**Background**

Pilots who fly long distances through a video link want a 7-inch quadcopter that arrives built and tuned. They add their own battery and radio. Many will crash it, and most will repair it themselves. We expect to sell 20,000 a year.

**Goals**

- Lift 1.5 kg: the battery, and whatever is strapped on top of it.
- Hover at that load without a break until the battery is empty.
- Give 28 N from each rotor in bursts at full throttle, with a structure that carries it.
- Let the camera be set anywhere from level to 45° up.
- Keep the video antenna's head clear above the battery. It must survive the craft tipping over onto it.
- Let the owner change a broken arm with hand tools and no soldering.

**Constraints**

- Dry mass without battery: 650 g at most.
- Space with propellers turning: 450 mm wide, 420 mm long, 240 mm high with antenna.
- Battery: six cells, 22.2 V nominal, XT60 plug, up to 50 mm wide, 50 mm high and 110 mm long.
- Standard faces, so that owners can fit other makes: 7-inch propellers on M5, motor screws on a 19 mm circle, boards on a 30.5 mm square, a 19 mm camera with M2 side threads, an SMA video antenna. Control is on 915 MHz, video on 5.8 GHz.
- Use outdoors in dry weather, -10 to 40 °C, with dust and landings on rough grass.
- Works cost: 140 dollars at most, without battery.

We are a mid-sized maker of model aircraft. We have plastics, metalworking, sheet cutting, printing and electronics assembly in house, and regular suppliers for castings, pressings, composites, springs, textiles, surface treatment and catalogue parts.

## Design

**Room between the discs**

I start with the loads. Four rotors at 28 N make 112 N. With a dry craft of at least half a kilogram and 1.5 kg on top, the load takes at most 85 N of that at full throttle. In hover the whole craft weighs about 20 N, or 5 N a rotor.

A 7-inch propeller sweeps 177.8 mm. Motors 193 mm apart fore and aft leave 15 mm between tips. A square of 193 mm would be the smallest craft, but the battery sits at blade height. At the ends of a 110 mm pack the discs would come within 18 mm of the centre line, and the pack needs 25. So I spread the motors sideways to 223 mm. The discs then stay 33 mm out at the pack's ends, 8 mm clear, and pass 22.6 mm from the centre line at nose and tail, which leaves room for an antenna support. The swept outline is 401 by 371 mm.

**Arms, and what holds them**

Arms that run to the centre would cross under the boards. The board stack, with its screws, stands 22.5 mm above the bottom plate. An arm and its clamp add 7.5 mm, which no longer fits a 25 mm bay. I turn the arms to 33° from the cross axis, so they meet in a front and a rear pair, and the boards stand on the bottom plate between them. Left and right roots butt on the centre line under a small clamp plate. All holes go straight through, so one arm, turned over, serves all four corners.

The arm leaves its clamp about 107 mm from the motor, where it is 13 mm wide and 5 mm thick. There 28 N x 107 mm = 3.0 N m over 54 mm³ gives 55 MPa. At a mean width of 11 mm and 72 GPa the motor lifts about 1.4 mm. At 4 mm thick it would lift nearly twice as far, and the arm's own frequency, about 90 Hz with some 64 g at its end, would fall by more than a quarter.

Carbon laminate is the obvious sheet. It is about as stiff as aluminium and would save some 55 g over the arms and bottom plate, but it costs several times as much for the area. With 650 g allowed, the cost aim decides for 7075-T6. The bottom plate carries the arms' moment across the centre line: 3.1 N m on 36 mm of solid plate, 2.5 mm thick, is 83 MPa. Lengthwise it is worse. Each pair of motors pulls 61 mm beyond the middle standoffs, from which most of the load hangs: 56 N x 61 mm = 3.4 N m. If the plate takes that alone, the 14.7 mm left beside the opening under the boards sees about 220 MPa. That is under half the yield strength of 7075-T6 and far beyond phenolic laminate. The clamps, lips and camera plates see less, so they are phenolic, which is light and cheap. The top plate is glass-epoxy laminate, because a short, dense load can bend it to phenolic's limit. All are routed from sheet, and every inside corner has a radius for the cutter.

Two 2 mm lips under nose and tail lift the craft onto four screw heads. Otherwise the ties of the control antenna, under the front right arm, would touch the ground first.

**Turning the propellers**

At 1300 rpm a volt a motor gives 7.3 mN m an ampere: 0.22 N m lasting at 30 A. Under load I count on 21,500 rpm. An ideal disc of this size needs 607 W for 28 N. A 50 A drive would give 0.37 N m, which at that speed is 833 W. The blades would have to be 73% efficient, which is hopeful. At 60%, 28 N takes 0.45 N m, or 62 A. So the speed controller is rated for 60 A a motor and 70 A in bursts, and the stator for bursts of 65 A, at some cost in mass and money. Hover takes about 0.08 N m, well inside the lasting rating.

We need 80,000 motors a year. Complete bought motors would be simpler, but the cost aim favours buying wound stators, magnets and bearings and making the other main parts. Base and bell cap are turned and milled from 7075-T6. The flux ring is free-cutting steel, 1.35 mm thick behind the magnets, pressed onto the cap with 0.08 mm nominal interference. The worst pair of tolerances leaves 0.03 mm, and frost at -10 °C takes about 0.01 of that, because aluminium shrinks more than steel. I estimate that the fit still carries 0.85 N m; that is to be tested. The shaft is headed in stainless 420, with its fits ground, and runs in two 604 bearings. An O-ring under the lower bearing preloads the pair.

The propellers are moulded in polycarbonate, two of each hand, and a flange nut clamps each on its bell.

**Camera, antennas and boards**

The camera hangs between two plates on its own M2 threads, which serve as pivot and clamp. Each plate has a tab pressed into the bottom plate, and the top plate pinches its upper edge.

The video antenna leans back 21°, so it stands nearly upright when the craft pitches forward to fly. A rigid bracket would pass a tip-over on to the socket. The tower is hard TPU, which bends and springs back. Printing would do for a few hundred; at 20,000 a mould pays.

The flight controller is our own board; its tuning, with and without the full load, has still to be done. Speed controller, transmitter, receiver and camera are bought. Both stacked boards sit in silicone grommets. The transmitter's heat sink lies over a cross-shaped opening in the bottom plate.

Motor wires run along the arms under tape. Two 12 AWG leads rise through the top plate's rear window to the XT60. A bed of silicone on the rear clamp holds them with the capacitor, so most of a pull on the plug stays off the solder pads. The camera's wires have slack for full tilt.

**Putting it together, and taking an arm off**

Press nuts and stack screws go into the bottom plate first, then arms, clamps, short standoffs, lips and long standoffs. Motors follow, then transmitter, speed controller, flight controller and receiver, then plugs, tape and camera. The top plate closes the bay; pad, tower, antenna and strap go on it, and the propellers last.

An arm comes off by its two root screws and four motor screws, with its neighbours' screws slackened and the tape cut. The motor stays on its wires. The front right arm also has two antenna ties to cut.

**Check against the brief**

- **1.5 kg load:** met. Most packs bridge the 71 mm between the middle standoffs. A short, dense load at mid-span is the hard case: 85 N x 71 mm / 4 = 1.5 N m on 13.6 mm of plate beside the windows, about 105 MPa. That is phenolic's limit, and such a load would have to be kept off full throttle. No pilot can be relied on for that, and a broken plate drops the load, so the top plate is glass-epoxy laminate, which bears over 300 MPa; it adds about 4 g and a dearer sheet.
- **Continuous hover:** torque is met, 0.08 against 0.22 N m. That is some 14 A from the pack before losses; I allow 35 A against the plug's 60 A, to be tested.
- **28 N a rotor:** the arms and bottom plate carry it, at 55 and at most about 220 MPa, under half the yield strength. The corners of the opening raise the plate's stress locally, so its fatigue life under repeated bursts must be worked out before release. The thrust itself is to be tested and may fall short; then the blades or the winding must change. With blades 60% efficient it takes 0.45 N m / 7.3 mN m an ampere = 62 A a motor, which the stator's 65 A and the speed controller's 70 A cover in bursts; that leaves little to spare, as blades under 57% would miss it. Turning at 21,500 rpm takes 16.5 V of the pack's 22.2, so the test must also show that the other 5.7 V covers the losses at 62 A, and that the torque still grows with the current up to there. The blade roots see about 40 MPa, so their fatigue life needs testing too. Thrust also passes through the O-ring, and how far the bell then rises is to be tested.
- **Camera tilt:** met, -7 to 84°. The lens reaches about as far forward as its plates, so a head-on hit can find it.
- **Antenna:** its head is more than 100 mm above a 50 mm pack, met. Tip-over is to be tested.
- **Arm change:** met, with six screws out, tape and at most two ties cut, and no soldering.
- **Dry mass:** the pieces come to about 556 g, some 10 g of it for the stronger top plate and drive, and the wires add about 25 g. That makes about 580 g, under 650; to be weighed.
- **Space:** met, 401 x 371 x about 211 mm against 450 x 420 x 240.
- **Battery and standard faces:** met. The largest pack clears the discs by 8 mm. The M5 studs, 19 mm motor circle, 30.5 mm board square, 19 mm camera on M2 screws and SMA socket are as asked, and so are the 915 MHz and 5.8 GHz radios. A pack longer than about 120 mm has to sit forward of centre, clear of the battery leads.
- **-10 to 40 °C, dust and rough landings:** to be tested. The bearings have only their shields against dust.
- **Cost:** not costed; parts and labour have to be priced against the 140 dollars before release. Aluminium and phenolic sheet, one arm for four corners, our own motors and the moulded tower serve it; the glass-epoxy top plate and the stronger drive work against it.

Two hazards stay open. Four motors at full burst, 0.45 N m each, make 4.0 kW, or 182 A before losses. With losses, the pack feeds every motor its full current at full throttle: 4 x 62 A = 248 A. Plug and pack can bear that only for a second or two, if at all; the XT60 is to be tested at it, and if it fails, the burst must shrink or the client allow a larger plug. There is also no fuse: apart from loss of the radio signal, disarming by radio or pulling the plug is the only stop. Held longer, such a current can set the pack alight, while a fuse that blew in flight would drop the craft. So the flight controller reads the current from the speed controller's shunt, and eases the throttle back to 60 A after one second above it. I allow 35 A for hover with the full load, so the craft should stay up. That does nothing against a short in the leads or speed controller after a crash. A fuse that outlasts the bursts has to be worked out, and the client asked which risk to take.

design.py (build123d, millimetres) builds the pieces and their assembly, and ends with product, the parts list, where each made piece names the folder of its shop programs. Its other words: bodies: what moves as one, the first standing still; joins: how the copies of a body hold; joints: a tree, each at 0 in the pose drawn; holds_by: the pair that keeps a setting, or hand, or load; cables: drawn only; order: each copy with the way it comes from, and how far; show: about six seconds of the product at work; in_place: wound, tied or threaded where it sits; carries: the load of its use; yearly: how many are made in a year; spec: the ratings, loads, sizes and flows of such a product; drives: what moves each axis; tools: tool points with their payload; balances: it walks, flies, swims or balances; tolerances: datums, sizes and fits that matter, by piece. Part 1 of 2:

FILE: design.py
"""7-inch FPV quadcopter. +x is the craft's left, the nose points to -y."""
import math

from build123d import *


UP = (Align.CENTER, Align.CENTER, Align.MIN)
DOWN = (Align.CENTER, Align.CENTER, Align.MAX)

# ---- Frame. Outlines are corners (x, y, radius); "half" outlines are mirrored.
MOTOR_X, MOTOR_Y = 111.5, 96.5
ARM_ANGLE = 33
ARM_T, PLATE_T, LIP_T, PAD_T, BAY = 5, 2.5, 2, 1, 25
BUTTON_D, BUTTON_H = 5.7, 1.65  # ISO 7380 M3
Z_LIP = BUTTON_H
Z_BOTTOM = Z_LIP + LIP_T
Z_ARM = Z_BOTTOM + PLATE_T
Z_MOTOR = Z_ARM + ARM_T
Z_CLAMP = Z_MOTOR + PLATE_T
Z_TOP = Z_ARM + BAY
Z_DECK = Z_TOP + PLATE_T
M3, M3_CLEAR, M2, M2_CLEAR = 3, 3.2, 2, 2.2
SINK_D = 6  # DIN 7991 M3 countersunk head
PRESS_NUT_HOLE, PRESS_NUT_H = 4.2, 1.5  # M3 press nut
NOSE_POST, MID_POST, TAIL_POST = (16, -70), (10, 35.5), (10, 86)
ARM_NUT = (19, 33)
ROOT_Y = 28  # arms and clamps begin here, 3.6 clear of the speed controller's battery tongue
VTX_Y = 63  # the video transmitter, with room ahead of it to draw its plug
STACK_PITCH, SPARE_PITCH = 30.5, 20  # the two standard board patterns
CORNER_R = 1.1  # windows, for a 2 mm router bit
NECK, SHOULDER = (-20, 4.5), (-106, 6.5)  # the arm's taper: from the motor, half width
ARM_TIP_HALF = [(-12.5, 5.4, 10), (-7.3, 11.3, 3.6), (0, 7.6, 4), (6.7, 11.2, 3.4), (11, 8.9, 2.5), (20.5, 7, 12)]
ARM_TIP = (28, 0, 3)
ARM_ROOT = [(12, 40.6, 6), (0.05, 38, 1), (0.05, ROOT_Y, 1), (13, ROOT_Y, 6), (22.7, 26.5, 3)]  # in the craft's plan; wider at the screws, and the pair butts on the centre line
GUARD_WINDOW, GUARD_CORNER_R = [(12, -4.7), (22.6, 0), (12, 4.7)], 1.6
MOTOR_PCD, SMALL_PCD, SHAFT_HOLE = 19, 16, 7  # motor feet: 4 x M3 on a 19 or 16 circle
NOSE_HALF = [(6, -83, 3), (8.5, -84.8, 3), (15.5, -82.5, 8), (20, -74, 10), (20, -66, 4)]
TAIL_HALF = [(15, 91, 5), (6, 91, 2), (4, 88.5, 2.2)]
BOTTOM_HALF = NOSE_HALF + [(16, -61, 4), (16, -43, 5), (23.3, -37, 4), (23.3, -28, 4), (19.6, -22, 5), (19.6, -12, 4), (15.5, -8, 4), (15.5, 8, 4),
                           (19.6, 12, 4), (19.6, 22, 5), (23.3, 28, 4), (23.3, 37, 4), (18.3, 42, 4), (18.3, 81, 3), (15, 84, 3)] + TAIL_HALF
NOSE_LIP_HALF = NOSE_HALF + [(11, -65, 2), (6, -74, 4)]
TAIL_LIP_HALF = [(4, 83, 3), (6.5, 81, 2), (15, 81, 3)] + TAIL_HALF
CLAMP_HALF = [(23.3, ROOT_Y, 4), (23.3, 37.5, 3), (14, 40, 4)]
BOTTOM_WINDOWS = [[(1.1, -79.5), (5, -79.5), (7.4, -75), (7.4, -69), (1.1, -69)], [(1.1, -66), (7.4, -66), (7.4, -59), (1.1, -62)]]
STACK_VENT, VENT_CORNER_R = [(0, -15), (8.5, 0), (0, 15)], 2.2  # half of the window under the board stack
SINK_VENT = [(13, 7), (7, 7), (7, 14)]  # a quarter of the cross that opens the transmitter's fins to the air below
TOP_HALF = [(6, -71.5, 5), (9.3, -79.3, 1.2), (16, -77.3, 6), (22.3, -69.8, 4.5), (14.7, -62.5, 3), (14.7, -43, 4), (16, -40, 4), (16, -31.5, 3), (13.8, -28.5, 3),
            (13.8, 28.5, 3), (16, 31.5, 3), (16, 41, 3), (12, 44, 3), (11, 68, 6), (15, 76, 6)] + TAIL_HALF
TOP_WINDOWS = [[(1.7, -62.5), (4.3, -69), (6.4, -68.3), (7.2, -61), (5.2, -57.3)]]
TRUSS_WINDOWS = [[(1.6, 17.8), (8.9, 27.5), (1.6, 37)], [(1.5, 15), (8.8, 6), (8.8, 24)], [(1.6, 1.5), (9.8, 1.5), (1.6, 11.8)]]  # mirrored fore and aft too
STRAP_WINDOW_HALF = [(0, -45.5, 20), (7.4, -45.2, CORNER_R), (7.4, -42.4, CORNER_R)]
STRAP_WINDOW_TIP = (0, -39.3, 4)
LEAD_WINDOW_HALF = [(6, 42, 2), (5, 70, 3)]
GILL_X, GILL_YS, GILL_SIZE, GILL_SLANT = 11, (-61, -55, -49), (3.8, 2.2), -20
TIE_HOLE, TIE_HOLE_D = (6, 75.5), 2.5
PAD_HALF = [(0, -19, 1), (9.5, -28, 1), (13.8, -26, 1.5)] + TOP_HALF[9:13] + [(11.2, 63, 1.5), (5.3, 63, 1.5), (6, 42, 2)]
PAD_HOLE_D = SINK_D + 0.5
DIMPLE, DIMPLE_PITCH, DIMPLE_DEPTH = 0.8, 2.1, 0.15  # the pad's sheet comes embossed

# ---- Camera, between its plates: corners are (y, height over the bottom plate, radius)
CAMERA_W, CAMERA_TILT = 19, 20  # micro camera standard: 19 wide, M2 on each side
CAMERA_Y, CAMERA_H = -77.5, 14.8
CAMERA_FRONT, CAMERA_BACK, CAMERA_NOSE = 2.5, 7, 6
LENS_D, LENS_REACH, GLASS_D = 14, 12, 9
CAMERA_RANGE = (-7, 84)
CAMERA_THREAD = 4  # brass inserts
TAB_Y, TAB_L, TAB_H, RELIEF = -70, 12, 2.3, 2.2
SLOT_W = PLATE_T + 0.1  # the slots' inner walls stand the camera's width apart, so its screws draw the plates against them
TAB_PRESS, NIP = 0.08, 0.05  # a tab is pressed into the length of its slot, and the top plate pinches the upper edge
CHEEK = [(-58, 0, 0.5), (-62, BAY + NIP, 1), (-79.5, BAY + NIP, 1), (-86.5, 21.5, 9), (-90.3, 13.8, 1.5), (-81.7, 8.5, 2), (-81.7, 5, 4), (-84.6, 0, 0.4)]
CHEEK_WINDOW = [(-75, 3.5), (-63, 3.5), (-65.5, 19), (-70, 17)]

# ---- Standoffs
POST_D, POST_WAIST, POST_KNURL, POST_TAPER, POST_THREAD, POST_CHAMFER = 6, 5, 5, 0.5, 8, 0.3
SHORT_POST = Z_TOP - Z_CLAMP
SHORT_KNURL = 4

# ---- Motor 2807, 1300 KV; heights from the arm
FOOT_H, FOOT_W, FOOT_HUB_D, FOOT_FILLET = 3.5, 5.6, 17, 2.2
GUARD_D, GUARD_SOLE_D, GUARD_RIM, GUARD_GAP = 31, 26, 0.6, 10.2  # the inner legs flare into a guard on each side of the leads
STATOR_D, STATOR_H, STATOR_BORE, STATOR_Z, SLOTS = 28, 7, 14, 5.5, 12
STATOR_SEAT_D, GLUE_PLAY = 15.6, 0.04
YOKE_R, TOOTH_W, SHOE_R, SHOE_W, COIL_END = 8.3, 2.4, 12.9, 5.8, 1.6
BEARING_BORE, BEARING_D, BEARING_W, INNER_RING_D = 4, 12, 4, 6.6  # bearing 604
BEARING_ZS, SHOULDER_D = (2.6, 9.8), 10.4
BEARING_SEAT, JOURNAL_D = BEARING_D - 0.014, BEARING_BORE - 0.006  # the middle of an N7 seat; g5 journal, so that the O-ring preloads the pair and the bell lifts off
TUBE_TOP = BEARING_ZS[1] + BEARING_W
BELL_D, RING_Z, RING_TOP, SEAM = 34, 5.1, 14.7, 0.2
RING_BORE, RIB_BORE = 31.3, 30.7  # 1.35 of iron carries the magnets' flux under its knee
RING_PRESS = 0.08  # the ring is pressed over the cap's 2.2 long spigot, up to its shoulder, and stays tight in frost
POLES, MAGNET_R, MAGNET_ARC, GROOVE_ARC = 14, 14.25, 21, 21.4
MAGNET_TOP = STATOR_Z + STATOR_H  # the spigot's end, on which the magnets stop
RIB_TOP = MAGNET_TOP - 0.3
PUTTY_T, PUTTY_H, PUTTY_ARC = 0.9, 1.4, 14
SEAT_D, SEAT_Z, DOME_Z, DOME_CORNER, RIM_TOP = 13, 19.5, 18.5, (15.4, 16.7, 3.5), 15.1
SKIRT_BORE, WEB_Z, WEB_BEVEL, CAP_BORE = 29.2, 15.6, 1.2, 5.5
BELL_WINDOWS = 5
BELL_WINDOW = [(7.4, -3.1, 2.1), (12.8, -7.4, 2.2), (14.9, 0, 12), (12.8, 7.4, 2.2), (7.4, 3.1, 2.1)]
SHAFT_END, SHAFT_TOP, THREAD_Z, M5 = 1.8, 33.7, 24.5, 5  # propeller seat: M5 x 0.8
COLLAR_D, PRESS, END_SCREW, END_THREAD = 6.4, 0.03, 2.5, 4.5
LEAD_IN = 0.3
WASHER_T = 0.5
SLEEVE_FROM, SLEEVE_TO, SLEEVE_W, SLEEVE_H = -27, -9.2, 8.6, 3.6

# ---- Propeller 7 x 4: radius, then trailing and leading edge across and high, thickness, the trailing edge's own, and the run of the taper to it
HUB_D, HUB_H, HUB_BORE, HUB_DRAFT, BLADES = 13.5, 7, 5.1, 1, 3
ROOT_FILLET = 0.8
HUB_POCKETS, POCKET_D, POCKET_H = 6, 1.8, 4.5
BLADE = [(4, -4.1, 4.4, 2.2, 4.6, 3.9, 1.3, 0.6), (9, -5.0, 5.7, 1.6, 5.4, 3.8, 1.0, 0.6), (15, -6.0, 7.5, 1.0, 6.4, 3.1, 0.6, 0.6), (22, -7.0, 9.5, 0.7, 7.4, 2.4, 0.3, 0.6),
         (30, -7.3, 10.6, 0.9, 7.8, 2.0, 0.3, 0.6), (40, -7.1, 10.6, 1.6, 7.8, 1.7, 0.3, 0.6), (52, -6.6, 9.8, 2.4, 7.4, 1.5, 0.3, 0.9), (64, -5.9, 8.2, 3.2, 6.9, 1.4, 0.3, 1.1),
         (75, -5.1, 6.3, 3.9, 6.5, 1.3, 0.3, 1.1), (83, -4.5, 4.3, 4.5, 6.2, 1.3, 0.3, 1.1), (88.8, -4.0, 0.0, 5.0, 5.7, 1.3, 0.3, 0.8)]
NOSE_RUN = 0.6
LEAST_WALL = 1.3  # between its nose and its tapered tail the aerofoil keeps a wall that fills
CAMBER = 0.04
# name, side, end, turning seen from above (1 anticlockwise), angle of a blade
ROTORS = [("front right", -1, -1, -1, -2), ("front left", 1, -1, 1, 61), ("rear left", 1, 1, -1, 55), ("rear right", -1, 1, 1, 4)]

# ---- Boards
BOARD_T, BOARD_HOLE = 1.6, 4
GROMMET_D, GROMMET_LOW, GROMMET_HIGH = 6.5, 4, 2.2
GROMMET_H = GROMMET_LOW + BOARD_T + GROMMET_HIGH
Z_STACK = Z_ARM + PRESS_NUT_H
Z_ESC = Z_STACK + GROMMET_LOW
Z_FC = Z_ESC + GROMMET_H
FC_W, FC_L, FC_CORNER = 39.4, 41.6, 3.5
ESC_W, ESC_FRONT, ESC_REAR = 44, -21.2, 24.4
PHASE_X, PHASE_YS, PAD_H, BATTERY_PAD = 20.2, (10, 6, 2), 0.4, (7.5, 21)
SOCKET_L, SOCKET_H, SOCKET_DEPTH, PLUG_L, PLUG_PITCH, PLUG_GRIP = 4.25, 2.9, 3, 1.8, 1, 0.04  # JST SH
SOCKET_Y = FC_L / 2 - 0.7
CAMERA_SOCKET_X, RECEIVER_SOCKET_X, VIDEO_SOCKET_X = 8.7, -8.9, -8  # the two underneath hang beside the speed controller's socket, not over it
VTX_W, VTX_SINK, VTX_T = 36, 5.2, 1.2
VTX_SOCKET, MMCX_Y = (-9.6, -16.5), 15.5
RX_Y, RX_SIZE = -51, (19, 12, 4.5)
CAPACITOR_D, CAPACITOR_L, CAPACITOR_Y, CAPACITOR_Z, CAPACITOR_PITCH = 12.5, 20, 25.5, 24, 5
LEG_REACH, LEG_D, LEG_SLEEVE_D, LEG_FOOT = 2.5, 0.8, 1.4, 3
BED_W, BED_YS, BED_H, LEAD_X, LEAD_Z = 13, (32, 40), 7, 3.3, 16  # the capacitor's bed, and the battery leads in it
XT60_Y, XT60_Z, XT60_LEAN = 77.8, 64.2, 7
XT60_W, XT60_T, XT60_CAP, XT60_H, XT60_PITCH, XT60_CUP = 15.6, 8.2, 9.5, 15, 7.2, 5  # XT60 male
LOBE_R, LOBE_DIP = 2.8, 1.1  # the wavy seam between housing and cap

# ---- Tower and antennas. The tower is hard TPU, Shore 64 D, which springs back when the craft lands on its antenna
TOWER_FRONT, TOWER_FOOT, FOOT_EDGE, CROWN_T, CROWN_EDGE, LEG_EDGE = 80, 3, 1, 3, 0.8, 0.6
TOWER_SOLE = [(16.8, TOWER_FRONT, 0.5), (16.3, 87.2, 5), (13.5, 92, 4)]
SKIRT, SKIRT_PLAY = [(TOWER_FRONT, -2.6), (82, -2.4), (86, 0)], 0.25  # on each side of the top plate: y and height
TOWER_NOTCH = [(4.3, 82.6, 1.2), (6.4, 95)]  # half of the gap in the foot, behind the spine
# Half sections on the foot and under the crown, about the line from the tail screws to the antenna's axis. The room between the legs opens in two windows ahead and one behind.
TOWER_SKIN = [[(5.4, -5.1, 2), (16, -2, 1), (15.3, 5.6, 5.2), (4, 5.8, 6)], [(4.3, -7.8, 2), (11.2, -2.2, 1), (9.8, 1.6, 2.5), (3.2, 5.6, 4.5)]]
TOWER_ROOM = [[(1.5, -2.6, 4), (3.9, -3.5, 0.5), (3.7, -8), (14.4, -8), (14, 3.9, 4), (7.6, 4.1, 0.8), (7.2, 9)],
              [(1.2, -5.5, 3), (2.8, -6.2, 0.5), (2.5, -10), (9.8, -10), (8.9, 0, 1), (7.3, 0.6, 0.7), (6.8, 9)]]
ROOM_BLEND = [(0, 0), (0.4, 0), (0.4, 0), (-0.2, 0), (-0.2, -0.1), (-0.9, -0.2), (-0.9, 0)]  # how far each of the room's corners moves where the legs flare
FLARE = [(-0.03, 2.1), (0, 1.3), (0.03, 0.6), (0.08, 0.1), (0.2, 0), (0.4, 0), (0.6, 0), (0.8, 0), (0.9, 0), (0.95, 0.1), (0.98, 0.45), (1, 1.1)]  # share of the legs' length, flare
SMA_Y, SMA_Z, LEAN = 109, 71, 21
SMA_D, SMA_HOLE, SMA_AF, SMA_L, SMA_NUT_H = 6.35, 6.5, 8, 8, 2  # SMA: 1/4-36 thread
SMA_WEB, SMA_HEX_H, SMA_KEY = 2, 2, [(0, -4.8), (4.1, -2.4), (4.2, 7)]  # half of a channel under the crown that keys the socket's hexagon
SMA_TAIL, SMA_SLEEVE = 8, 16
ANTENNA_Z, ANTENNA_NUT_H, ANTENNA_L, STEM_D, HEAD_D, HEAD_H = 3.6, 7, 147, 3.6, 16.5, 12
DIPOLE_AT, DIPOLE_L, DIPOLE_SKEW, DIPOLE_BLOCK = -37.5, 153, 4, (13, 8, 4)

# ---- Wires, tape, ties and strap
PHASE_D, BATTERY_D, SIGNAL_D, COAX_D, PIGTAIL_D = 2.2, 4.3, 0.8, 1.1, 1.8
WIRE_PITCH = 2.3
TAPE_W, TAPE_T, TAPE_CROWN = 19, 0.3, (3.6, 2.4)
INNER_TAPE, OUTER_TAPE, DIPOLE_TAPE = -99, -54, -64
TIE_W, TIE_T, TIE_HEAD = 2.5, 1, (4.7, 4.7, 3.6)
DIPOLE_TIES, RX_TIE_Y = (-42, -33), -54
STRAP_W, STRAP_T, STRAP_Y, STRAP_YAW, STRAP_LEAN, STRAP_RISE = 15, 2.5, -18, 0.2, 0.14, 0.05
# middle lines (x, height over the top plate's underside)
STRAP_LOOP = [(36.3, 30.5), (38.6, 23), (37, 13), (29, 4.2), (14, -1.3), (0, -2.2), (-14, -1.3), (-28, 4.4), (-38.5, 14.5), (-41.3, 25), (-36.5, 36.5), (-24, 45.5), (-10, 50.2),
              (2, 51), (15, 48.6), (25, 42.5), (32, 36.8)]
STRAP_FLAP = [(34, 36), (33.2, 40.5), (26.5, 45), (15.6, 50.2), (2, 52.7), (-10.4, 51.9), (-24.8, 47), (-37, 38.4)]
STRAP_TAB = [(36, 32.5), (39.8, 28.5), (42.5, 21)]
BUCKLE_BARS, BUCKLE_D = ((32.7, 37.4), (36.3, 31.2)), 2
STITCH_PITCH, STITCH_L, STITCH_INSET = 3.6, 2.4, 1.8


# ---------------------------------------------------------------- sketch helpers
def rounded(corners, radius=0):
    """A face from corners (x, y) or (x, y, radius)."""
    points, arcs = [Vector(c[0], c[1]) for c in corners], []
    for k, corner in enumerate(corners):
        r = corner[2] if len(corner) > 2 else radius
        p, a, b = points[k], (points[k - 1] - points[k]).normalized(), (points[(k + 1) % len(points)] - points[k]).normalized()
        half = math.radians(a.get_angle(b)) / 2
        back = r / math.tan(half)
        arcs.append((p + a * back, p + (a + b).normalized() * (r / math.sin(half) - r), p + b * back) if back > 1e-6 else (p, None, p))
    edges = []
    for (start, middle, end), after in zip(arcs, arcs[1:] + arcs[:1]):
        if middle is not None:
            edges.append(Edge.make_three_point_arc(start, middle, end))
        if (after[0] - end).length > 1e-6:
            edges.append(Edge.make_line(end, after[0]))
    return Face(Wire(edges))


def flipped(corners, sx=-1, sy=1):
    return [(sx * c[0], sy * c[1], *c[2:]) for c in (corners[::-1] if sx * sy < 0 else corners)]


def whole(half):
    """A symmetric outline from its +x half."""
    return half + flipped([c for c in half if c[0]])


def pair(place):
    return [(-place[0], place[1]), place]


def four(place):
    return pair((place[0], -place[1])) + pair(place)


def square(pitch, y=0):
    return [(a, y + b) for a, b in four((pitch / 2, pitch / 2))]


def on_arm(x, y, *rest):
    """A place of the craft's plan in the rear left arm's own axes."""
    p = Vector(x - MOTOR_X, y - MOTOR_Y).rotate(Axis.Z, -ARM_ANGLE)
    return (p.X, p.Y, *rest)


def arm_half_width(at):
    return NECK[1] + (SHOULDER[1] - NECK[1]) * (at - NECK[0]) / (SHOULDER[0] - NECK[0])


def sector(inner, outer, arc):
    a, b = ([Vector(r, 0).rotate(Axis.Z, k * arc / 2) for k in (-1, 0, 1)] for r in (outer, inner))
    return Face(Wire([Edge.make_three_point_arc(*a), Edge.make_line(a[2], b[2]), Edge.make_three_point_arc(*b[::-1]), Edge.make_line(b[0], a[0])]))


def turned(profile):
    """A solid of revolution about z from corners (radius, z)."""
    with BuildPart() as part:
        with BuildSketch(Plane.XZ):
            add(rounded(profile))
        revolve(axis=Axis.Z)
    return part.part


def hexagon(across_flats, height, bevel=0.4):
    """A nut's hexagon, standing on z = 0."""
    r = across_flats / math.sqrt(3) + 0.01
    blank = turned([(0, 0), (across_flats / 2 - 0.1, 0), (r, bevel), (r, height - bevel), (across_flats / 2 - 0.1, height), (0, height)])
    with BuildPart() as part:
        with BuildSketch():
            RegularPolygon(across_flats / 2, 6, major_radius=False)
        extrude(amount=height)
        add(blank, mode=Mode.INTERSECT)
    return part.part


# ---------------------------------------------------------------- frame
def make_arm():
    side = [(*NECK, 25)] + ARM_TIP_HALF
    root = [(*SHOULDER, 10)] + [on_arm(*c) for c in ARM_ROOT] + [(SHOULDER[0], -SHOULDER[1], 5)]
    with BuildPart() as arm:
        with BuildSketch():
            add(rounded(flipped(side, 1, -1)[::-1] + [ARM_TIP] + side[::-1] + root))
            add(rounded(GUARD_WINDOW, GUARD_CORNER_R), mode=Mode.SUBTRACT)
            with PolarLocations((MOTOR_PCD + SMALL_PCD) / 4, 4, 45):
                SlotCenterToCenter((MOTOR_PCD - SMALL_PCD) / 2, M3_CLEAR, mode=Mode.SUBTRACT)
        extrude(amount=ARM_T)
        Hole(SHAFT_HOLE / 2)
        with Locations(on_arm(*MID_POST), on_arm(*ARM_NUT)):
            Hole(M3_CLEAR / 2)
    return arm.part


def make_bottom_plate():
    with BuildPart() as plate:
        with BuildSketch():
            add(rounded(whole(BOTTOM_HALF)))
            for window in BOTTOM_WINDOWS + [flipped(w) for w in BOTTOM_WINDOWS]:
                add(rounded(window, CORNER_R), mode=Mode.SUBTRACT)
            add(rounded(whole(STACK_VENT), VENT_CORNER_R), mode=Mode.SUBTRACT)
            with Locations((0, VTX_Y)):
                add(rounded(whole(flipped(SINK_VENT, 1, -1) + SINK_VENT), VENT_CORNER_R), mode=Mode.SUBTRACT)
            with Locations(*pair(((CAMERA_W + SLOT_W) / 2, TAB_Y))):  # slots for the camera plates, relieved at both ends for the tabs' corners
                Rectangle(SLOT_W, TAB_L - RELIEF, mode=Mode.SUBTRACT)
                with GridLocations(1, TAB_L - RELIEF, 1, 2):
                    SlotCenterToCenter(SLOT_W, RELIEF, mode=Mode.SUBTRACT)
        extrude(amount=PLATE_T)
        with Locations(*pair(NOSE_POST), *pair(TAIL_POST), *four(MID_POST), *four(ARM_NUT), *square(STACK_PITCH, VTX_Y)):
            Hole(M3_CLEAR / 2)
        with Locations(*square(STACK_PITCH)):
            Hole(PRESS_NUT_HOLE / 2)
        with Locations(*square(SPARE_PITCH), *square(SPARE_PITCH, VTX_Y)):
            Hole(M2_CLEAR / 2)
    return plate.part


def make_arm_clamp():
    with BuildPart() as clamp:
        with BuildSketch():
            add(rounded(whole(CLAMP_HALF)))
        extrude(amount=PLATE_T)
        with Locations(*pair(MID_POST)):
            Hole(M3_CLEAR / 2)
        with Locations(*pair(ARM_NUT)):
            Hole(PRESS_NUT_HOLE / 2)
    return clamp.part


def lip(half, post):
    with BuildPart() as plate:
        with BuildSketch():
            add(rounded(whole(half)))
        extrude(amount=LIP_T)
        with Locations(*pair(post)):
            Hole(M3_CLEAR / 2)
    return plate.part


def make_nose_lip():
    return lip(NOSE_LIP_HALF, NOSE_POST)


def make_tail_lip():
    return lip(TAIL_LIP_HALF, TAIL_POST)


def truss_windows():
    return [flipped(w, sx, sy) for w in TRUSS_WINDOWS for sx in (1, -1) for sy in (1, -1)]


def make_top_plate():
    with BuildPart() as plate:
        with BuildSketch():
            add(rounded(whole(TOP_HALF)))
            for window in truss_windows() + TOP_WINDOWS + [flipped(w) for w in TOP_WINDOWS] + [whole(STRAP_WINDOW_HALF + [STRAP_WINDOW_TIP]), whole(LEAD_WINDOW_HALF)]:
                add(rounded(window, CORNER_R), mode=Mode.SUBTRACT)
            for side in (1, -1):
                with Locations(*[(side * GILL_X, y) for y in GILL_YS]):
                    SlotOverall(*GILL_SIZE, rotation=side * GILL_SLANT, mode=Mode.SUBTRACT)
        extrude(amount=PLATE_T)
        with Locations(*[(x, y, PLATE_T) for x, y in pair(NOSE_POST) + four(MID_POST)]):
            CounterSinkHole(M3_CLEAR / 2, SINK_D / 2, counter_sink_angle=90)
        with Locations(*pair(TAIL_POST)):
            Hole(M3_CLEAR / 2)
        with Locations(*pair(TIE_HOLE)):
            Hole(TIE_HOLE_D / 2)
    return plate.part


def pad_windows():
    return [[(*c, CORNER_R) for c in window] for window in truss_windows() if min(c[1] for c in window) > PAD_HALF[1][1]]


def make_battery_pad():
    with BuildPart() as pad:
        with BuildSketch() as outline:
            add(rounded(whole(PAD_HALF)))
            for window in pad_windows():
                add(rounded(window), mode=Mode.SUBTRACT)
            with Locations(*pair(MID_POST)):
                Circle(PAD_HOLE_D / 2, mode=Mode.SUBTRACT)
        extrude(amount=PAD_T)
        face, step = outline.faces()[0], DIMPLE_PITCH / 2
        rim, box = Compound(face.edges()), face.bounding_box()
        grid = [(i * step, j * step) for i in range(int(box.min.X / step), int(box.max.X / step) + 1) for j in range(int(box.min.Y / step), int(box.max.Y / step) + 1) if (i + j) % 2 == 0]
        with Locations(*[(x, y, PAD_T) for x, y in grid if rim.distance_to((x, y)) > DIMPLE and face.is_inside((x, y))]):
            Box(DIMPLE, DIMPLE, DIMPLE_DEPTH, align=DOWN, mode=Mode.SUBTRACT)
    return pad.part


def make_camera_plate():
    """Drawn flat: x is the craft's y, y its height."""
    a, b, r = TAB_Y - (TAB_L + TAB_PRESS) / 2, TAB_Y + (TAB_L + TAB_PRESS) / 2, RELIEF / 2
    tab = [(a - RELIEF, 0), (a - RELIEF, r + 0.2, r), (a, r + 0.2, r), (a, -TAB_H, 0.4), (b, -TAB_H, 0.4), (b, r + 0.2, r), (b + RELIEF, r + 0.2, r), (b + RELIEF, 0)]
    with BuildPart() as plate:
        with BuildSketch():
            add(rounded(CHEEK + tab))
            add(rounded(CHEEK_WINDOW, 1.5), mode=Mode.SUBTRACT)
        extrude(amount=PLATE_T)
        with Locations((CAMERA_Y, CAMERA_H)):
            Hole(M2_CLEAR / 2)
    return plate.part


def standoff_profile(length, knurl):
    r, c = POST_D / 2, POST_CHAMFER
    lower = [(r - c, 0), (r, c), (r, knurl), (POST_WAIST / 2, knurl + POST_TAPER)]
    return lower + [(x, length - z) for x, z in lower[::-1]]


def standoff(length, knurl):
    """Knurled at both ends, tapped M3 from both ends."""
    with BuildPart() as post:
        with BuildSketch(Plane.XZ):
            add(rounded([(0, 0)] + standoff_profile(length, knurl) + [(0, length)]))
        revolve(axis=Axis.Z)
        Hole((M3 - 0.5) / 2)
        Cylinder(M3 / 2, POST_THREAD, align=UP, mode=Mode.SUBTRACT)
        with Locations((0, 0, length)):
            Cylinder(M3 / 2, POST_THREAD, align=DOWN, mode=Mode.SUBTRACT)
    return post.part


def make_long_standoff():
    return standoff(BAY, POST_KNURL)


def make_short_standoff():
    return standoff(SHORT_POST, SHORT_KNURL)


# ---------------------------------------------------------------- motor
TUBE_R = (STATOR_BORE - GLUE_PLAY) / 2
SPIGOT_R = (RING_BORE + RING_PRESS) / 2


def motor_foot():
    with BuildSketch() as foot:
        for angle in (45, -45):
            SlotCenterToCenter(MOTOR_PCD, FOOT_W, rotation=angle)
        with Locations((FOOT_W / math.sqrt(2), 0)):  # the guard fills the quarter between the inner legs
            Rectangle(GUARD_D, GUARD_D, rotation=135, align=Align.MIN)
        Circle(GUARD_D / 2, mode=Mode.INTERSECT)
        Circle(FOOT_HUB_D / 2)
        fillet([v for v in foot.vertices() if abs(math.hypot(v.X, v.Y) - FOOT_HUB_D / 2) < 0.01 and min(abs(v.X), abs(v.Y)) > 0.1], FOOT_FILLET)
        with Locations((-FOOT_HUB_D / 2, 0)):
            RectangleRounded(GUARD_D, GUARD_GAP, FOOT_FILLET, align=(Align.MAX, Align.CENTER), mode=Mode.SUBTRACT)
    return foot.face()


def make_motor_base():
    r, lower = BEARING_SEAT / 2, BEARING_ZS[0] + BEARING_W
    foot = motor_foot()
    with BuildPart() as base:
        extrude(foot, amount=FOOT_H, dir=(0, 0, 1))
        with BuildSketch(Plane.XZ):  # the guard's slanted underside
            add(rounded([(GUARD_SOLE_D / 2, 0), (GUARD_D / 2 + 1, 0), (GUARD_D / 2 + 1, FOOT_H - GUARD_RIM), (GUARD_D / 2, FOOT_H - GUARD_RIM)]))
        revolve(axis=Axis.Z, mode=Mode.SUBTRACT)
        with BuildSketch(Plane.XZ):  # stator seat and bearing tube
            add(rounded([(0, FOOT_H), (STATOR_SEAT_D / 2, FOOT_H), (STATOR_SEAT_D / 2, STATOR_Z), (TUBE_R, STATOR_Z), (TUBE_R, TUBE_TOP - LEAD_IN), (TUBE_R - LEAD_IN, TUBE_TOP), (0, TUBE_TOP)]))
        revolve(axis=Axis.Z)
        with BuildSketch(Plane.XZ):  # two bearing seats and the shoulder between them
            add(rounded([(0, 0), (r + LEAD_IN, 0), (r, LEAD_IN), (r, lower), (SHOULDER_D / 2, lower), (SHOULDER_D / 2, BEARING_ZS[1]), (r, BEARING_ZS[1]),
                         (r, TUBE_TOP - LEAD_IN), (r + LEAD_IN, TUBE_TOP), (0, TUBE_TOP)]))
        revolve(axis=Axis.Z, mode=Mode.SUBTRACT)
        with PolarLocations(MOTOR_PCD / 2, 4, 45):
            Hole(M3 / 2)
    return base.part


def make_bell_cap():
    bore, skirt = CAP_BORE / 2, SKIRT_BORE / 2
    with BuildPart() as cap:
        with BuildSketch(Plane.XZ):
            add(rounded([(bore, SEAT_Z), (bore, WEB_Z + LEAD_IN), (bore + LEAD_IN, WEB_Z), (skirt - WEB_BEVEL, WEB_Z), (skirt, WEB_Z - WEB_BEVEL), (skirt, MAGNET_TOP),
                         (SPIGOT_R - LEAD_IN, MAGNET_TOP), (SPIGOT_R, MAGNET_TOP + LEAD_IN), (SPIGOT_R, RING_TOP), (BELL_D / 2, RING_TOP), (BELL_D / 2, RIM_TOP), DOME_CORNER, (SEAT_D / 2, DOME_Z), (SEAT_D / 2, SEAT_Z)]))
        revolve(axis=Axis.Z)
        with BuildSketch():
            with PolarLocations(0, BELL_WINDOWS):
                add(rounded(BELL_WINDOW))
        extrude(amount=SEAT_Z, mode=Mode.SUBTRACT)
    return cap.part


def make_flux_ring():
    r, rib, bore = BELL_D / 2, RIB_BORE / 2, RING_BORE / 2
    with BuildPart() as ring:
        with BuildSketch(Plane.XZ):
            add(rounded([(rib, RING_Z), (r - LEAD_IN, RING_Z), (r, RING_Z + LEAD_IN), (r, RING_TOP - SEAM), (r - SEAM, RING_TOP),
                         (bore + SEAM, RING_TOP), (bore, RING_TOP - SEAM), (bore, RIB_TOP), (rib, RIB_TOP)]))
        revolve(axis=Axis.Z)
        with BuildSketch():  # grooves that space the magnets
            with PolarLocations(0, POLES):
                add(sector(MAGNET_R, bore, GROOVE_ARC))
        extrude(amount=RIB_TOP, mode=Mode.SUBTRACT)
    return ring.part


def make_motor_shaft():
    journal, collar, seat, stud, c = JOURNAL_D / 2, COLLAR_D / 2, (CAP_BORE + PRESS) / 2, M5 / 2, LEAD_IN
    drill = (END_SCREW - 0.45) / 2
    with BuildPart() as shaft:
        with BuildSketch(Plane.XZ):
            add(rounded([(END_SCREW / 2, SHAFT_END), (journal - c, SHAFT_END), (journal, SHAFT_END + c), (journal, TUBE_TOP), (collar, TUBE_TOP), (collar, WEB_Z), (seat, WEB_Z),
                         (seat, SEAT_Z - 2 * c), (stud, SEAT_Z - c), (stud, SHAFT_TOP - 2 * c), (stud - 2 * c, SHAFT_TOP), (0, SHAFT_TOP),
                         (0, SHAFT_END + END_THREAD + 1.6), (drill, SHAFT_END + END_THREAD + 1), (drill, SHAFT_END + END_THREAD), (END_SCREW / 2, SHAFT_END + END_THREAD)]))
        revolve(axis=Axis.Z)
    return shaft.part


def make_magnet():
    with BuildPart() as magnet:
        with BuildSketch(Plane.XY.offset(STATOR_Z)):
            add(sector(MAGNET_R, (RING_BORE - GLUE_PLAY) / 2, MAGNET_ARC))
        extrude(amount=STATOR_H)
    return magnet.part


def make_balance_putty():
    """Each finished bell is spun on a balancing machine and trimmed to 3 mg at this radius; the dab's size and place differ from bell to bell."""
    with BuildPart() as dab:
        with BuildSketch(Plane.XY.offset(MAGNET_TOP + LEAD_IN)):
            add(sector(SKIRT_BORE / 2 - PUTTY_T, SKIRT_BORE / 2, PUTTY_ARC), rotation=180 / BELL_WINDOWS)
        extrude(amount=PUTTY_H)
    return dab.part


def make_stator_core():
    with BuildPart() as core:
        with BuildSketch(Plane.XY.offset(STATOR_Z)):
            Circle(YOKE_R)
            with PolarLocations(0, SLOTS):
                Rectangle(SHOE_R, TOOTH_W, align=(Align.MIN, Align.CENTER))
            with PolarLocations(SHOE_R, SLOTS):
                Rectangle(2, SHOE_W, align=(Align.MIN, Align.CENTER))
            Circle(STATOR_D / 2, mode=Mode.INTERSECT)
            Circle(STATOR_BORE / 2, mode=Mode.SUBTRACT)
        extrude(amount=STATOR_H)
        chamfer(core.edges().filter_by(GeomType.CIRCLE).group_by(SortBy.RADIUS)[0], LEAD_IN)
    return core.part


def make_stator_winding():
    with BuildPart() as coil:
        for r, end in ((YOKE_R + 0.1, COIL_END - 0.5), (SHOE_R - 0.05, COIL_END)):
            with BuildSketch(Plane(origin=(r, 0, STATOR_Z + STATOR_H / 2), x_dir=(0, 1, 0), z_dir=(1, 0, 0))):
                RectangleRounded(r * 0.48, STATOR_H + 2 * end, r * 0.17)
        loft(ruled=True)
        with Locations((0, 0, STATOR_Z)):
            Box(STATOR_D, TOOTH_W, STATOR_H, align=UP, mode=Mode.SUBTRACT)
    with BuildPart() as winding:
        with BuildSketch(Plane.XY.offset(STATOR_Z - 0.9)):  # the links from coil to coil
            Circle(YOKE_R + 1)
            Circle(YOKE_R - 0.2, mode=Mode.SUBTRACT)
        extrude(amount=0.7)
        with PolarLocations(0, SLOTS):
            add(coil.part)
    return winding.part


def make_lead_sleeve():
    """Heat-shrink over the three joints between winding and leads."""
    with BuildPart() as sleeve:
        for x, high in ((SLEEVE_FROM, SLEEVE_H - 0.6), (-BELL_D / 2, SLEEVE_H), (-SHOE_R, STATOR_Z - COIL_END), (SLEEVE_TO, STATOR_Z - COIL_END + 0.4)):
            with BuildSketch(Plane(origin=(x, 0, high / 2), x_dir=(0, 1, 0), z_dir=(1, 0, 0))):
                RectangleRounded(SLEEVE_W, high, 1.2)
        loft(ruled=True)
        with BuildSketch(Plane(origin=(SLEEVE_FROM, 0, PHASE_D / 2 + 0.3), x_dir=(0, 1, 0), z_dir=(1, 0, 0))):
            SlotCenterToCenter(2 * WIRE_PITCH, PHASE_D + 0.1)
        extrude(amount=3, mode=Mode.SUBTRACT)
    return sleeve.part


def make_bearing_inner():
    r, c = BEARING_BORE / 2, 0.2
    return turned([(r + c, 0), (INNER_RING_D / 2, 0), (INNER_RING_D / 2, BEARING_W), (r + c, BEARING_W), (r, BEARING_W - c), (r, c)])


def make_bearing_outer():
    """The outer ring with its two shields."""
    r, shield, inner, c = BEARING_D / 2, BEARING_D / 2 - 1, INNER_RING_D / 2 + 0.05, 0.2
    return turned([(inner, c), (shield, c), (shield, 0), (r - c, 0), (r, c), (r, BEARING_W - c), (r - c, BEARING_W), (shield, BEARING_W), (shield, BEARING_W - c), (inner, BEARING_W - c)])


def make_o_ring():
    with BuildPart() as ring:
        Torus(BEARING_BORE / 2 + 0.5, 0.5)
    return ring.part


def make_end_washer():
    return turned([(1.35, 0), (3, 0), (3, WASHER_T), (1.35, WASHER_T)])


# ---------------------------------------------------------------- propellers
def blade_point(row, u):
    """A point of the aerofoil: u runs from -1 at the trailing edge along the face to 0 at the round nose, and along the back to 1."""
    r, y0, y1, z0, z1, thick, edge, tail_run = row
    chord, aft = y1 - y0, u * u * (2.7 - 1.7 * abs(u))
    fore = 1 - aft
    tail = edge + (LEAST_WALL - edge) * math.tanh(fore * chord / tail_run)
    wall = tail * math.sqrt(math.tanh(aft * chord / NOSE_RUN)) + (thick - LEAST_WALL) * 1.5 * math.sqrt(3 * aft) * fore
    middle = z0 + (z1 - z0) * fore + 4 * CAMBER * chord * fore * aft
    return Vector(r, y0 + chord * fore, middle + math.copysign(wall / 2, u) * math.hypot(1, (z1 - z0) / chord))


def blade_section(row, steps=12):
    places = [k / steps for k in range(-steps, steps + 1)]
    outline = Edge.make_spline([blade_point(row, u) for u in places], parameters=places)
    return Face(Wire([outline, Edge.make_line(outline @ 1, outline @ 0)]))


def make_anticlockwise_propeller():
    draft = math.tan(math.radians(HUB_DRAFT)) * HUB_H / 2
    r, bore, c = HUB_D / 2, HUB_BORE / 2, LEAD_IN
    pocket = turned([(0, 0), (POCKET_D / 2, 0), (POCKET_D / 2 - 0.1, POCKET_H, 0.6), (0, POCKET_H)])
    with BuildPart() as prop:
        with BuildSketch(Plane.XZ.rotated((0, 0, 180 / BLADES))):
            add(rounded([(bore + c, 0), (r, 0), (r - 2 * draft, HUB_H, 0.4), (bore, HUB_H), (bore, c)]))
        revolve(axis=Axis.Z)
        for k in range(BLADES):
            loft([Rot(0, 0, 360 * k / BLADES) * blade_section(row) for row in BLADE])
        fillet([e for e in prop.edges().filter_by(GeomType.BSPLINE) if e.length > r and math.hypot((e @ 0.5).X, (e @ 0.5).Y) < r], ROOT_FILLET)
        with PolarLocations((r + bore) / 2, HUB_POCKETS, 180 / HUB_POCKETS):
            add(pocket, mode=Mode.SUBTRACT)
    return prop.part


def make_clockwise_propeller():
    other_hand = make_anticlockwise_propeller()
    with BuildPart() as prop:
        mirror(other_hand, about=Plane.XZ)
    return prop.part


def make_propeller_nut():
    """DIN 6926 M5."""
    flats = hexagon(8, 4.2)
    with BuildPart() as nut:
        with BuildSketch(Plane.XZ):
            add(rounded([(0, 0), (5.9, 0), (5.9, 0.9), (3.9, 1.8), (3.9, 7.1, 1.1), (0, 7.1)]))
        revolve(axis=Axis.Z)
        with Locations((0, 0, 1)):
            add(flats)
        Hole(M5 / 2)
        with Locations((0, 0, 6.7)):
            Cylinder(2.75, 1, align=UP, mode=Mode.SUBTRACT)
    return nut.part


# ---------------------------------------------------------------- fasteners
def screw(d, length, head, key):
    """head: corners (radius, z) from the shank to the top."""
    top = head[-1][1]
    with BuildPart() as part:
        with BuildSketch(Plane.XZ):
            add(rounded([(0, -length), (0.38 * d, -length), (d / 2, 0.12 * d - length)] + head + [(0, top)]))
        revolve(axis=Axis.Z)
        with BuildSketch(Plane.XY.offset(top)):
            RegularPolygon(key / 2, 6, major_radius=False)
        extrude(amount=-0.38 * d, mode=Mode.SUBTRACT)
    return part.part


def button_screw(d, length, head_d=BUTTON_D, head_h=BUTTON_H, key=2):
    return screw(d, length, [(d / 2, 0), (head_d / 2, 0), (head_d / 2, 0.15 * head_h), (0.39 * head_d, 0.8 * head_h, 0.6 * d), (0.43 * d, head_h)], key)


def cap_screw(d, length, head_d, key):
    return screw(d, length, [(d / 2, 0), (head_d / 2, 0), (head_d / 2, 0.9 * d), (head_d / 2 - 0.1 * d, d)], key)


def sunk_screw(length):
    return screw(M3, length, [(M3 / 2, (M3 - SINK_D) / 2), (SINK_D / 2, 0)], 2)


def make_lip_screw():
    return button_screw(M3, 10)


def make_clamp_screw():
    return button_screw(M3, 12)


def make_arm_screw():
    return button_screw(M3, 16)


def make_stack_screw():
    return button_screw(M3, 25)


def make_end_screw():
    return button_screw(END_SCREW, 4, 4.7, 1.4, 1.5)


def make_motor_screw():
    return cap_screw(M3, 8, 5.5, 2.5)


def make_camera_screw():
    return cap_screw(M2, 6, 3.8, 1.5)


def make_top_screw():
    return sunk_screw(8)


def make_tower_screw():
    return sunk_screw(12)


def make_press_nut():
    r = PRESS_NUT_HOLE / 2
    return turned([(M3 / 2, -0.9), (r, -0.9), (r, 0), (3.15, 0), (3.15, PRESS_NUT_H), (M3 / 2, PRESS_NUT_H)])


def make_stack_nut():
    """ISO 10511 M3, with nylon insert."""
    flats, crown = hexagon(5.5, 2.4, 0.34), turned([(0, 2.4), (2.6, 2.4), (2.6, 3.6), (2.2, 4), (0, 4)])
    with BuildPart() as nut:
        add([flats, crown])
        Hole(M3 / 2)
    return nut.part


def make_grommet():
    r, neck, top = GROMMET_D / 2, BOARD_HOLE / 2, GROMMET_LOW + BOARD_T
    return turned([(M3 / 2, 0), (r, 0, 0.5), (r, GROMMET_LOW), (neck, GROMMET_LOW), (neck, top), (r, top), (r, GROMMET_H, 0.5), (M3 / 2, GROMMET_H)])


# ---------------------------------------------------------------- electronics
def socket(ways):
    """JST SH side-entry socket: it stands on z = 0 with its mouth at y = 0, open to -y."""
    with BuildPart() as part:
        Box(ways + 2, SOCKET_L, SOCKET_H, align=(Align.CENTER, Align.MIN, Align.MIN))
        with Locations((0, 0, SOCKET_H / 2)):
            Box(ways + 0.6, SOCKET_DEPTH, 1.8, align=(Align.CENTER, Align.MIN, Align.CENTER), mode=Mode.SUBTRACT)
        with Locations((0, 0, SOCKET_H / 2 + 0.9)):  # keyway
            Box(1, SOCKET_DEPTH, 0.25, align=(Align.CENTER, Align.MIN, Align.MIN), mode=Mode.SUBTRACT)
    return part.part


def plug(ways):
    """JST SH plug, in its socket's axes."""
    with BuildPart() as part:
        with Locations((0, 0, SOCKET_H / 2)):
            Box(ways + 0.6 + PLUG_GRIP, SOCKET_DEPTH, 1.8, align=(Align.CENTER, Align.MIN, Align.CENTER))
            Box(ways + 2, PLUG_L, 2.6, align=(Align.CENTER, Align.MAX, Align.CENTER))
        with Locations((0, 0, SOCKET_H / 2 + 0.9)):  # key
            Box(0.9, SOCKET_DEPTH, 0.2, align=(Align.CENTER, Align.MIN, Align.MIN))
        with BuildSketch(Plane(origin=(0, -PLUG_L, SOCKET_H / 2), x_dir=(1, 0, 0), z_dir=(0, 1, 0))):
            with GridLocations(PLUG_PITCH, 1, ways, 1):
                Rectangle(0.85, 0.9)
        extrude(amount=1, mode=Mode.SUBTRACT)
    return part.part


def make_three_way_socket():
    return socket(3)


def make_four_way_socket():
    return socket(4)


def make_eight_way_socket():
    return socket(8)


def make_three_way_plug():
    return plug(3)


def make_four_way_plug():
    return plug(4)


def make_six_way_plug():
    return plug(6)


def make_eight_way_plug():
    return plug(8)


# Where the sockets stand on their boards
FC_ESC_SOCKET = Location((0, -SOCKET_Y, BOARD_T))
FC_CAMERA_SOCKET = Location((CAMERA_SOCKET_X, -SOCKET_Y, 0), (0, 180, 0))
FC_RECEIVER_SOCKET = Location((RECEIVER_SOCKET_X, -SOCKET_Y, 0), (0, 180, 0))
FC_VIDEO_SOCKET = Location((VIDEO_SOCKET_X, SOCKET_Y, BOARD_T), (0, 0, 180))
ESC_SOCKET = Location((0, -SOCKET_Y, BOARD_T))
VTX_PORT = Location((*VTX_SOCKET, VTX_SINK + VTX_T))
CAMERA_PORT = Location((0, CAMERA_BACK, 2.5), (0, 0, 180))


def make_flight_controller():
    with BuildPart() as board:
        with BuildSketch():
            RectangleRounded(FC_W, FC_L, FC_CORNER)
        extrude(amount=BOARD_T)
        with Locations(*square(STACK_PITCH)):
            Hole(BOARD_HOLE / 2)
    return board.part


def make_speed_controller():
    half, port = ESC_W / 2, socket(8)
    transistors = [(x, y) for x in (-8.4, -2.8, 2.8, 8.4) for y in (-11.5, -4.7, 4.7, 11.5) if abs(x) > 5 or abs(y) < 5]
    with BuildPart() as esc:
        with BuildSketch():
            add(rounded(whole([(half - 2.5, ESC_FRONT, 3), (half - 2.5, -13, 1), (half, -12, 0.5), (half, 12, 0.5), (half - 2.5, 13, 1), (half - 2.5, 19.5, 3), (12, 19.5, 1), (11, ESC_REAR, 1)])))
        extrude(amount=BOARD_T)
        with Locations(*square(STACK_PITCH)):
            Hole(BOARD_HOLE / 2)
        for z, align in ((BOARD_T, UP), (0, DOWN)):  # 24 power transistors
            with Locations(*[(x, y, z) for x, y in transistors]):
                Box(5, 6, 1, align=align)
        with Locations(*[(x, y, 0) for x, y in four((15, 7.5))]):  # gate drivers
            Box(4, 4, 0.9, align=DOWN)
        with Locations(*[(x, y, BOARD_T) for x, y in four((14.5, 7))]):  # one processor a channel
            Box(3, 3, 0.8, align=UP)
        with Locations((0, 0, BOARD_T)):
            with GridLocations(2.6, 1, 11, 1):  # ceramic capacitors
                Box(1.6, 2.6, 1.3, align=UP)
        with Locations((0, 13, BOARD_T), (0, 16, -1.2)):  # current shunt, surge diode
            Box(6.3, 3.2, 1.2, align=UP)
        with Locations(*[(x, y, BOARD_T) for y in PHASE_YS for x, y in four((PHASE_X, y))]):  # twelve motor pads
            Box(3.2, 3, PAD_H, align=UP)
        with Locations(*[(x, y, BOARD_T) for x, y in pair(BATTERY_PAD)]):
            Box(5.5, 6, PAD_H, align=UP)
        with Locations(*[(x, y, BOARD_T) for x, y in pair((CAPACITOR_PITCH / 2 + 1, BATTERY_PAD[1]))]):  # their tongues for the capacitor
            Box(4, 4, PAD_H, align=UP)
        with Locations(ESC_SOCKET):
            add(port)
    return esc.part


def make_capacitor():
    """Its can lies along +y between the battery leads and the top plate; two sleeved legs bend down onto the battery pads, so nothing bare stands out under the board."""
    r, drop = CAPACITOR_D / 2, CAPACITOR_Z - (Z_ESC + BOARD_T + PAD_H + LEG_D / 2)
    can = turned([(0, 0), (r, 0, 0.6), (r, 2), (r - 0.5, 2.7), (r, 3.4), (r, CAPACITOR_L, 0.8), (r - 1.6, CAPACITOR_L), (r - 1.6, CAPACITOR_L - 0.2), (0, CAPACITOR_L - 0.2)])
    with BuildPart() as part:
        add(can, rotation=(-90, 0, 0))
        for x in (-CAPACITOR_PITCH / 2, CAPACITOR_PITCH / 2):
            knee = [(x, 0.5, 0), (x, -LEG_REACH, 0)]
            for d, rest in ((LEG_SLEEVE_D, [(x, -LEG_REACH, 2 - drop)]), (LEG_D, [(x, -LEG_REACH, -drop), (x, -LEG_REACH - LEG_FOOT, -drop)])):
                with BuildLine() as leg:
                    FilletPolyline(*knee, *rest, radius=1.2)
                with BuildSketch(Plane(origin=knee[0], z_dir=(0, -1, 0))):
                    Circle(d / 2)
                sweep(path=leg.line)
    return part.part

def make_capacitor_bed():
    """Elastic adhesive on the rear clamp, z = 0: it carries the can, and takes the plug's pull off the battery pads."""
    with BuildPart() as bed:
        with BuildSketch(Plane.XZ.offset(-BED_YS[1])):
            Rectangle(BED_W, BED_H, align=(Align.CENTER, Align.MIN))
            with Locations((0, CAPACITOR_Z - Z_CLAMP)):
                Circle(CAPACITOR_D / 2, mode=Mode.SUBTRACT)
            with Locations(*pair((LEAD_X, LEAD_Z - Z_CLAMP))):
                Circle(BATTERY_D / 2 + 0.05, mode=Mode.SUBTRACT)
        extrude(amount=BED_YS[1] - BED_YS[0])
    return bed.part


def make_video_transmitter():
    top, port = VTX_SINK + VTX_T, socket(6)
    with BuildPart() as vtx:
        with BuildSketch():  # heat sink
            RectangleRounded(VTX_W - 1, VTX_W - 1, 2)
        extrude(amount=VTX_SINK)
        with GridLocations(3, 1, 8, 1):
            Box(1.5, VTX_W, 3, align=UP, mode=Mode.SUBTRACT)
        with BuildSketch(Plane.XY.offset(VTX_SINK)):  # board
            RectangleRounded(VTX_W, VTX_W, 1.5)
        extrude(amount=VTX_T)
        with Locations(*square(STACK_PITCH)):
            Hole(M3_CLEAR / 2)
        for x, y, size in ((-6.5, 11.5, (8, 7, 2.6)), (-11.5, 1.5, (6.5, 6.5, 3.2)), (7, 3, (11, 14, 2)), (-3, -3, (4, 4, 0.9)), (-11, -7, (5, 4, 1.5)), (10, -9, (4, 3, 1.8))):
            with Locations((x, y, top)):  # amplifier can, choke, radio can, processor, regulator, button
                Box(*size, align=UP)
        with Locations((-16.6, -5, top)):
            with GridLocations(1, 2, 1, 6):  # channel lamps
                Box(1.6, 0.9, 0.7, align=UP)
        with Locations((1.5, MMCX_Y, top)):  # MMCX socket
            Cylinder(2, 1.5, align=UP)
            Cylinder(1.2, 1.5, align=UP, mode=Mode.SUBTRACT)
        with Locations(VTX_PORT):
            add(port)
    return vtx.part


def make_mmcx_plug():
    return turned([(0, 0), (1.2 + PLUG_GRIP / 2, 0), (1.2 + PLUG_GRIP / 2, 1.5), (2.2, 1.5), (2.2, 3.6), (1.5, 4), (1.5, 5.5), (0.95, 5.5), (0.95, 4), (0, 4)])


def make_mmcx_sleeve():
    bore = PIGTAIL_D / 2 + 0.05
    return turned([(1.5, 4), (1.8, 4), (1.8, 6), (1.25, 7), (1.25, 10), (bore, 10), (bore, 5.5), (1.5, 5.5)])


def make_receiver():
    with BuildPart() as receiver:
        Box(*RX_SIZE, align=UP)
        fillet(receiver.edges().filter_by(Axis.Y), 1.2)
    return receiver.part


def make_camera():
    """Its pivot is the x axis; it looks along -y."""
    port = socket(3)
    with BuildPart() as camera:
        with BuildSketch(Plane.XZ.offset(-CAMERA_BACK)):
            RectangleRounded(CAMERA_W, CAMERA_W, 1.2)
        extrude(amount=CAMERA_BACK + CAMERA_FRONT)
        with BuildSketch(Plane.XZ.offset(CAMERA_FRONT)):
            RectangleRounded(CAMERA_W, CAMERA_W, 1.2)
        with BuildSketch(Plane.XZ.offset(CAMERA_NOSE)):
            RectangleRounded(LENS_D, LENS_D, 6)
        loft(ruled=True)
        with BuildSketch():  # lens barrel
            add(rounded([(0, -CAMERA_NOSE), (LENS_D / 2 - 1, -CAMERA_NOSE), (LENS_D / 2 - 1, -CAMERA_NOSE - 1.2), (LENS_D / 2, -CAMERA_NOSE - 1.2), (LENS_D / 2, 0.6 - LENS_REACH),
                         (LENS_D / 2 - 0.6, -LENS_REACH), (GLASS_D / 2, -LENS_REACH), (GLASS_D / 2, 1.5 - LENS_REACH), (0, 1.5 - LENS_REACH)]))
        revolve(axis=Axis.Y)
        with Locations(*[(0, -CAMERA_FRONT - 0.3, z) for z in (-2.6, 0, 2.6)]):  # three ribs beside the lens
            Cylinder(1.1, CAMERA_W - 0.6, rotation=(0, 90, 0))
        for side in (1, -1):
            with Locations(Plane(origin=(side * CAMERA_W / 2, 0, 0), z_dir=(side, 0, 0))):
                Hole(M2 / 2, CAMERA_THREAD)
        with Locations(CAMERA_PORT):
            Box(5, SOCKET_L, SOCKET_H, align=(Align.CENTER, Align.MIN, Align.MIN), mode=Mode.SUBTRACT)
            add(port)
    return camera.part


def make_camera_lens():
    r = (GLASS_D - GLUE_PLAY) / 2
    with BuildPart() as lens:
        with BuildSketch():
            with BuildLine():
                Polyline((0, -0.7 - LENS_REACH), (0, 1.5 - LENS_REACH), (r, 1.5 - LENS_REACH), (r, 0.3 - LENS_REACH))
                TangentArc((0, -0.7 - LENS_REACH), (r, 0.3 - LENS_REACH), tangent=(1, 0))
            make_face()
        revolve(axis=Axis.Y)
    return lens.part


def xt60_section(inset):
    """XT60 polarity: the square end, at -x, is plus and takes the red lead; the chamfered end is minus."""
    w, t = XT60_W / 2 - inset, XT60_T / 2 - inset
    return rounded([(-w, t), (-w, -t), (w - 2.6, -t), (w, 2.6 - t), (w, t - 2.6), (w - 2.6, t)], 0.5)


def xt60_lobes():
    with BuildPart() as lobes:
        with Locations(*[(x, 0, XT60_CAP + LOBE_R - LOBE_DIP) for x in (-XT60_W / 2, 0, XT60_W / 2)]):
            Cylinder(LOBE_R, 2 * XT60_T, rotation=(90, 0, 0))
    return lobes.part


def make_plug_housing():
    lobes = xt60_lobes()
    with BuildPart() as housing:
        with BuildSketch(Plane.XY.offset(XT60_CAP)):
            add(xt60_section(-0.35))
            with Locations(*pair((XT60_PITCH / 2, 0))):
                Circle(BATTERY_D / 2 + 0.1, mode=Mode.SUBTRACT)
        extrude(amount=-LOBE_R)
        add(lobes, mode=Mode.INTERSECT)
        with BuildSketch(Plane.XY.offset(XT60_CAP)):
            add(xt60_section(0))
        extrude(amount=XT60_H)
        with BuildSketch(Plane.XY.offset(XT60_CAP)):  # the bead that the cap meets
            add(xt60_section(-0.35))
        extrude(amount=1.2)
        with BuildSketch(Plane.XY.offset(XT60_CAP + XT60_H)):
            add(xt60_section(0.8))
        extrude(amount=-8, mode=Mode.SUBTRACT)
        with Locations(*[(0, side * XT60_T / 2, XT60_CAP + 4) for side in (1, -1)]):  # finger grips
            Box(9.5, 0.6, 3.4, mode=Mode.SUBTRACT)
        with Locations(*pair((XT60_PITCH / 2, 0))):
            Hole(1.75)
    return housing.part


def make_plug_cap():
    lobes = xt60_lobes()
    with BuildPart() as cap:
        with BuildSketch():
            add(xt60_section(0.3))
        with BuildSketch(Plane.XY.offset(XT60_CAP)):
            add(xt60_section(-0.35))
        loft(ruled=True)
        add(lobes, mode=Mode.SUBTRACT)
        with Locations(*[(-1, side * XT60_T / 2, z) for side in (1, -1) for z in (2.6, 4.4, 6.2)]):  # grip grooves
            Box(9, 1, 0.7, mode=Mode.SUBTRACT)
        with Locations(*pair((XT60_PITCH / 2, 0))):
            Hole(BATTERY_D / 2 + 0.1)
    return cap.part


def make_plug_pin():
    """3.5 mm contact with its solder cup."""
    tip = XT60_CAP + XT60_H - 1
    return turned([(0, XT60_CAP - 1), (1.6, XT60_CAP - 1), (1.6, XT60_CUP), (2.2, XT60_CUP), (2.2, XT60_CAP), (1.75, XT60_CAP), (1.75, tip, 1), (0, tip)])


# ---------------------------------------------------------------- tower and antennas
SMA_PLACE = Location((0, SMA_Y, SMA_Z), (-LEAN, 0, 0))
CROWN = Plane(Location((0, 0, -Z_DECK)) * SMA_PLACE)


def tower_section(halves, t, moves=()):
    """The outline at that share of the way from the foot's top to the crown's underside."""
    foot, head = Vector(0, TAIL_POST[1], TOWER_FOOT), CROWN.offset(-CROWN_T).origin
    half = [[a + (b - a) * t for a, b in zip(low, high)] for low, high in zip(*halves)]
    for corner, (x, y) in zip(half, moves):
        corner[:2] = corner[0] + x, corner[1] + y
    return Location(foot + (head - foot) * t, (-LEAN * min(t, 1), 0, 0)) * rounded(whole(half)).outer_wire()
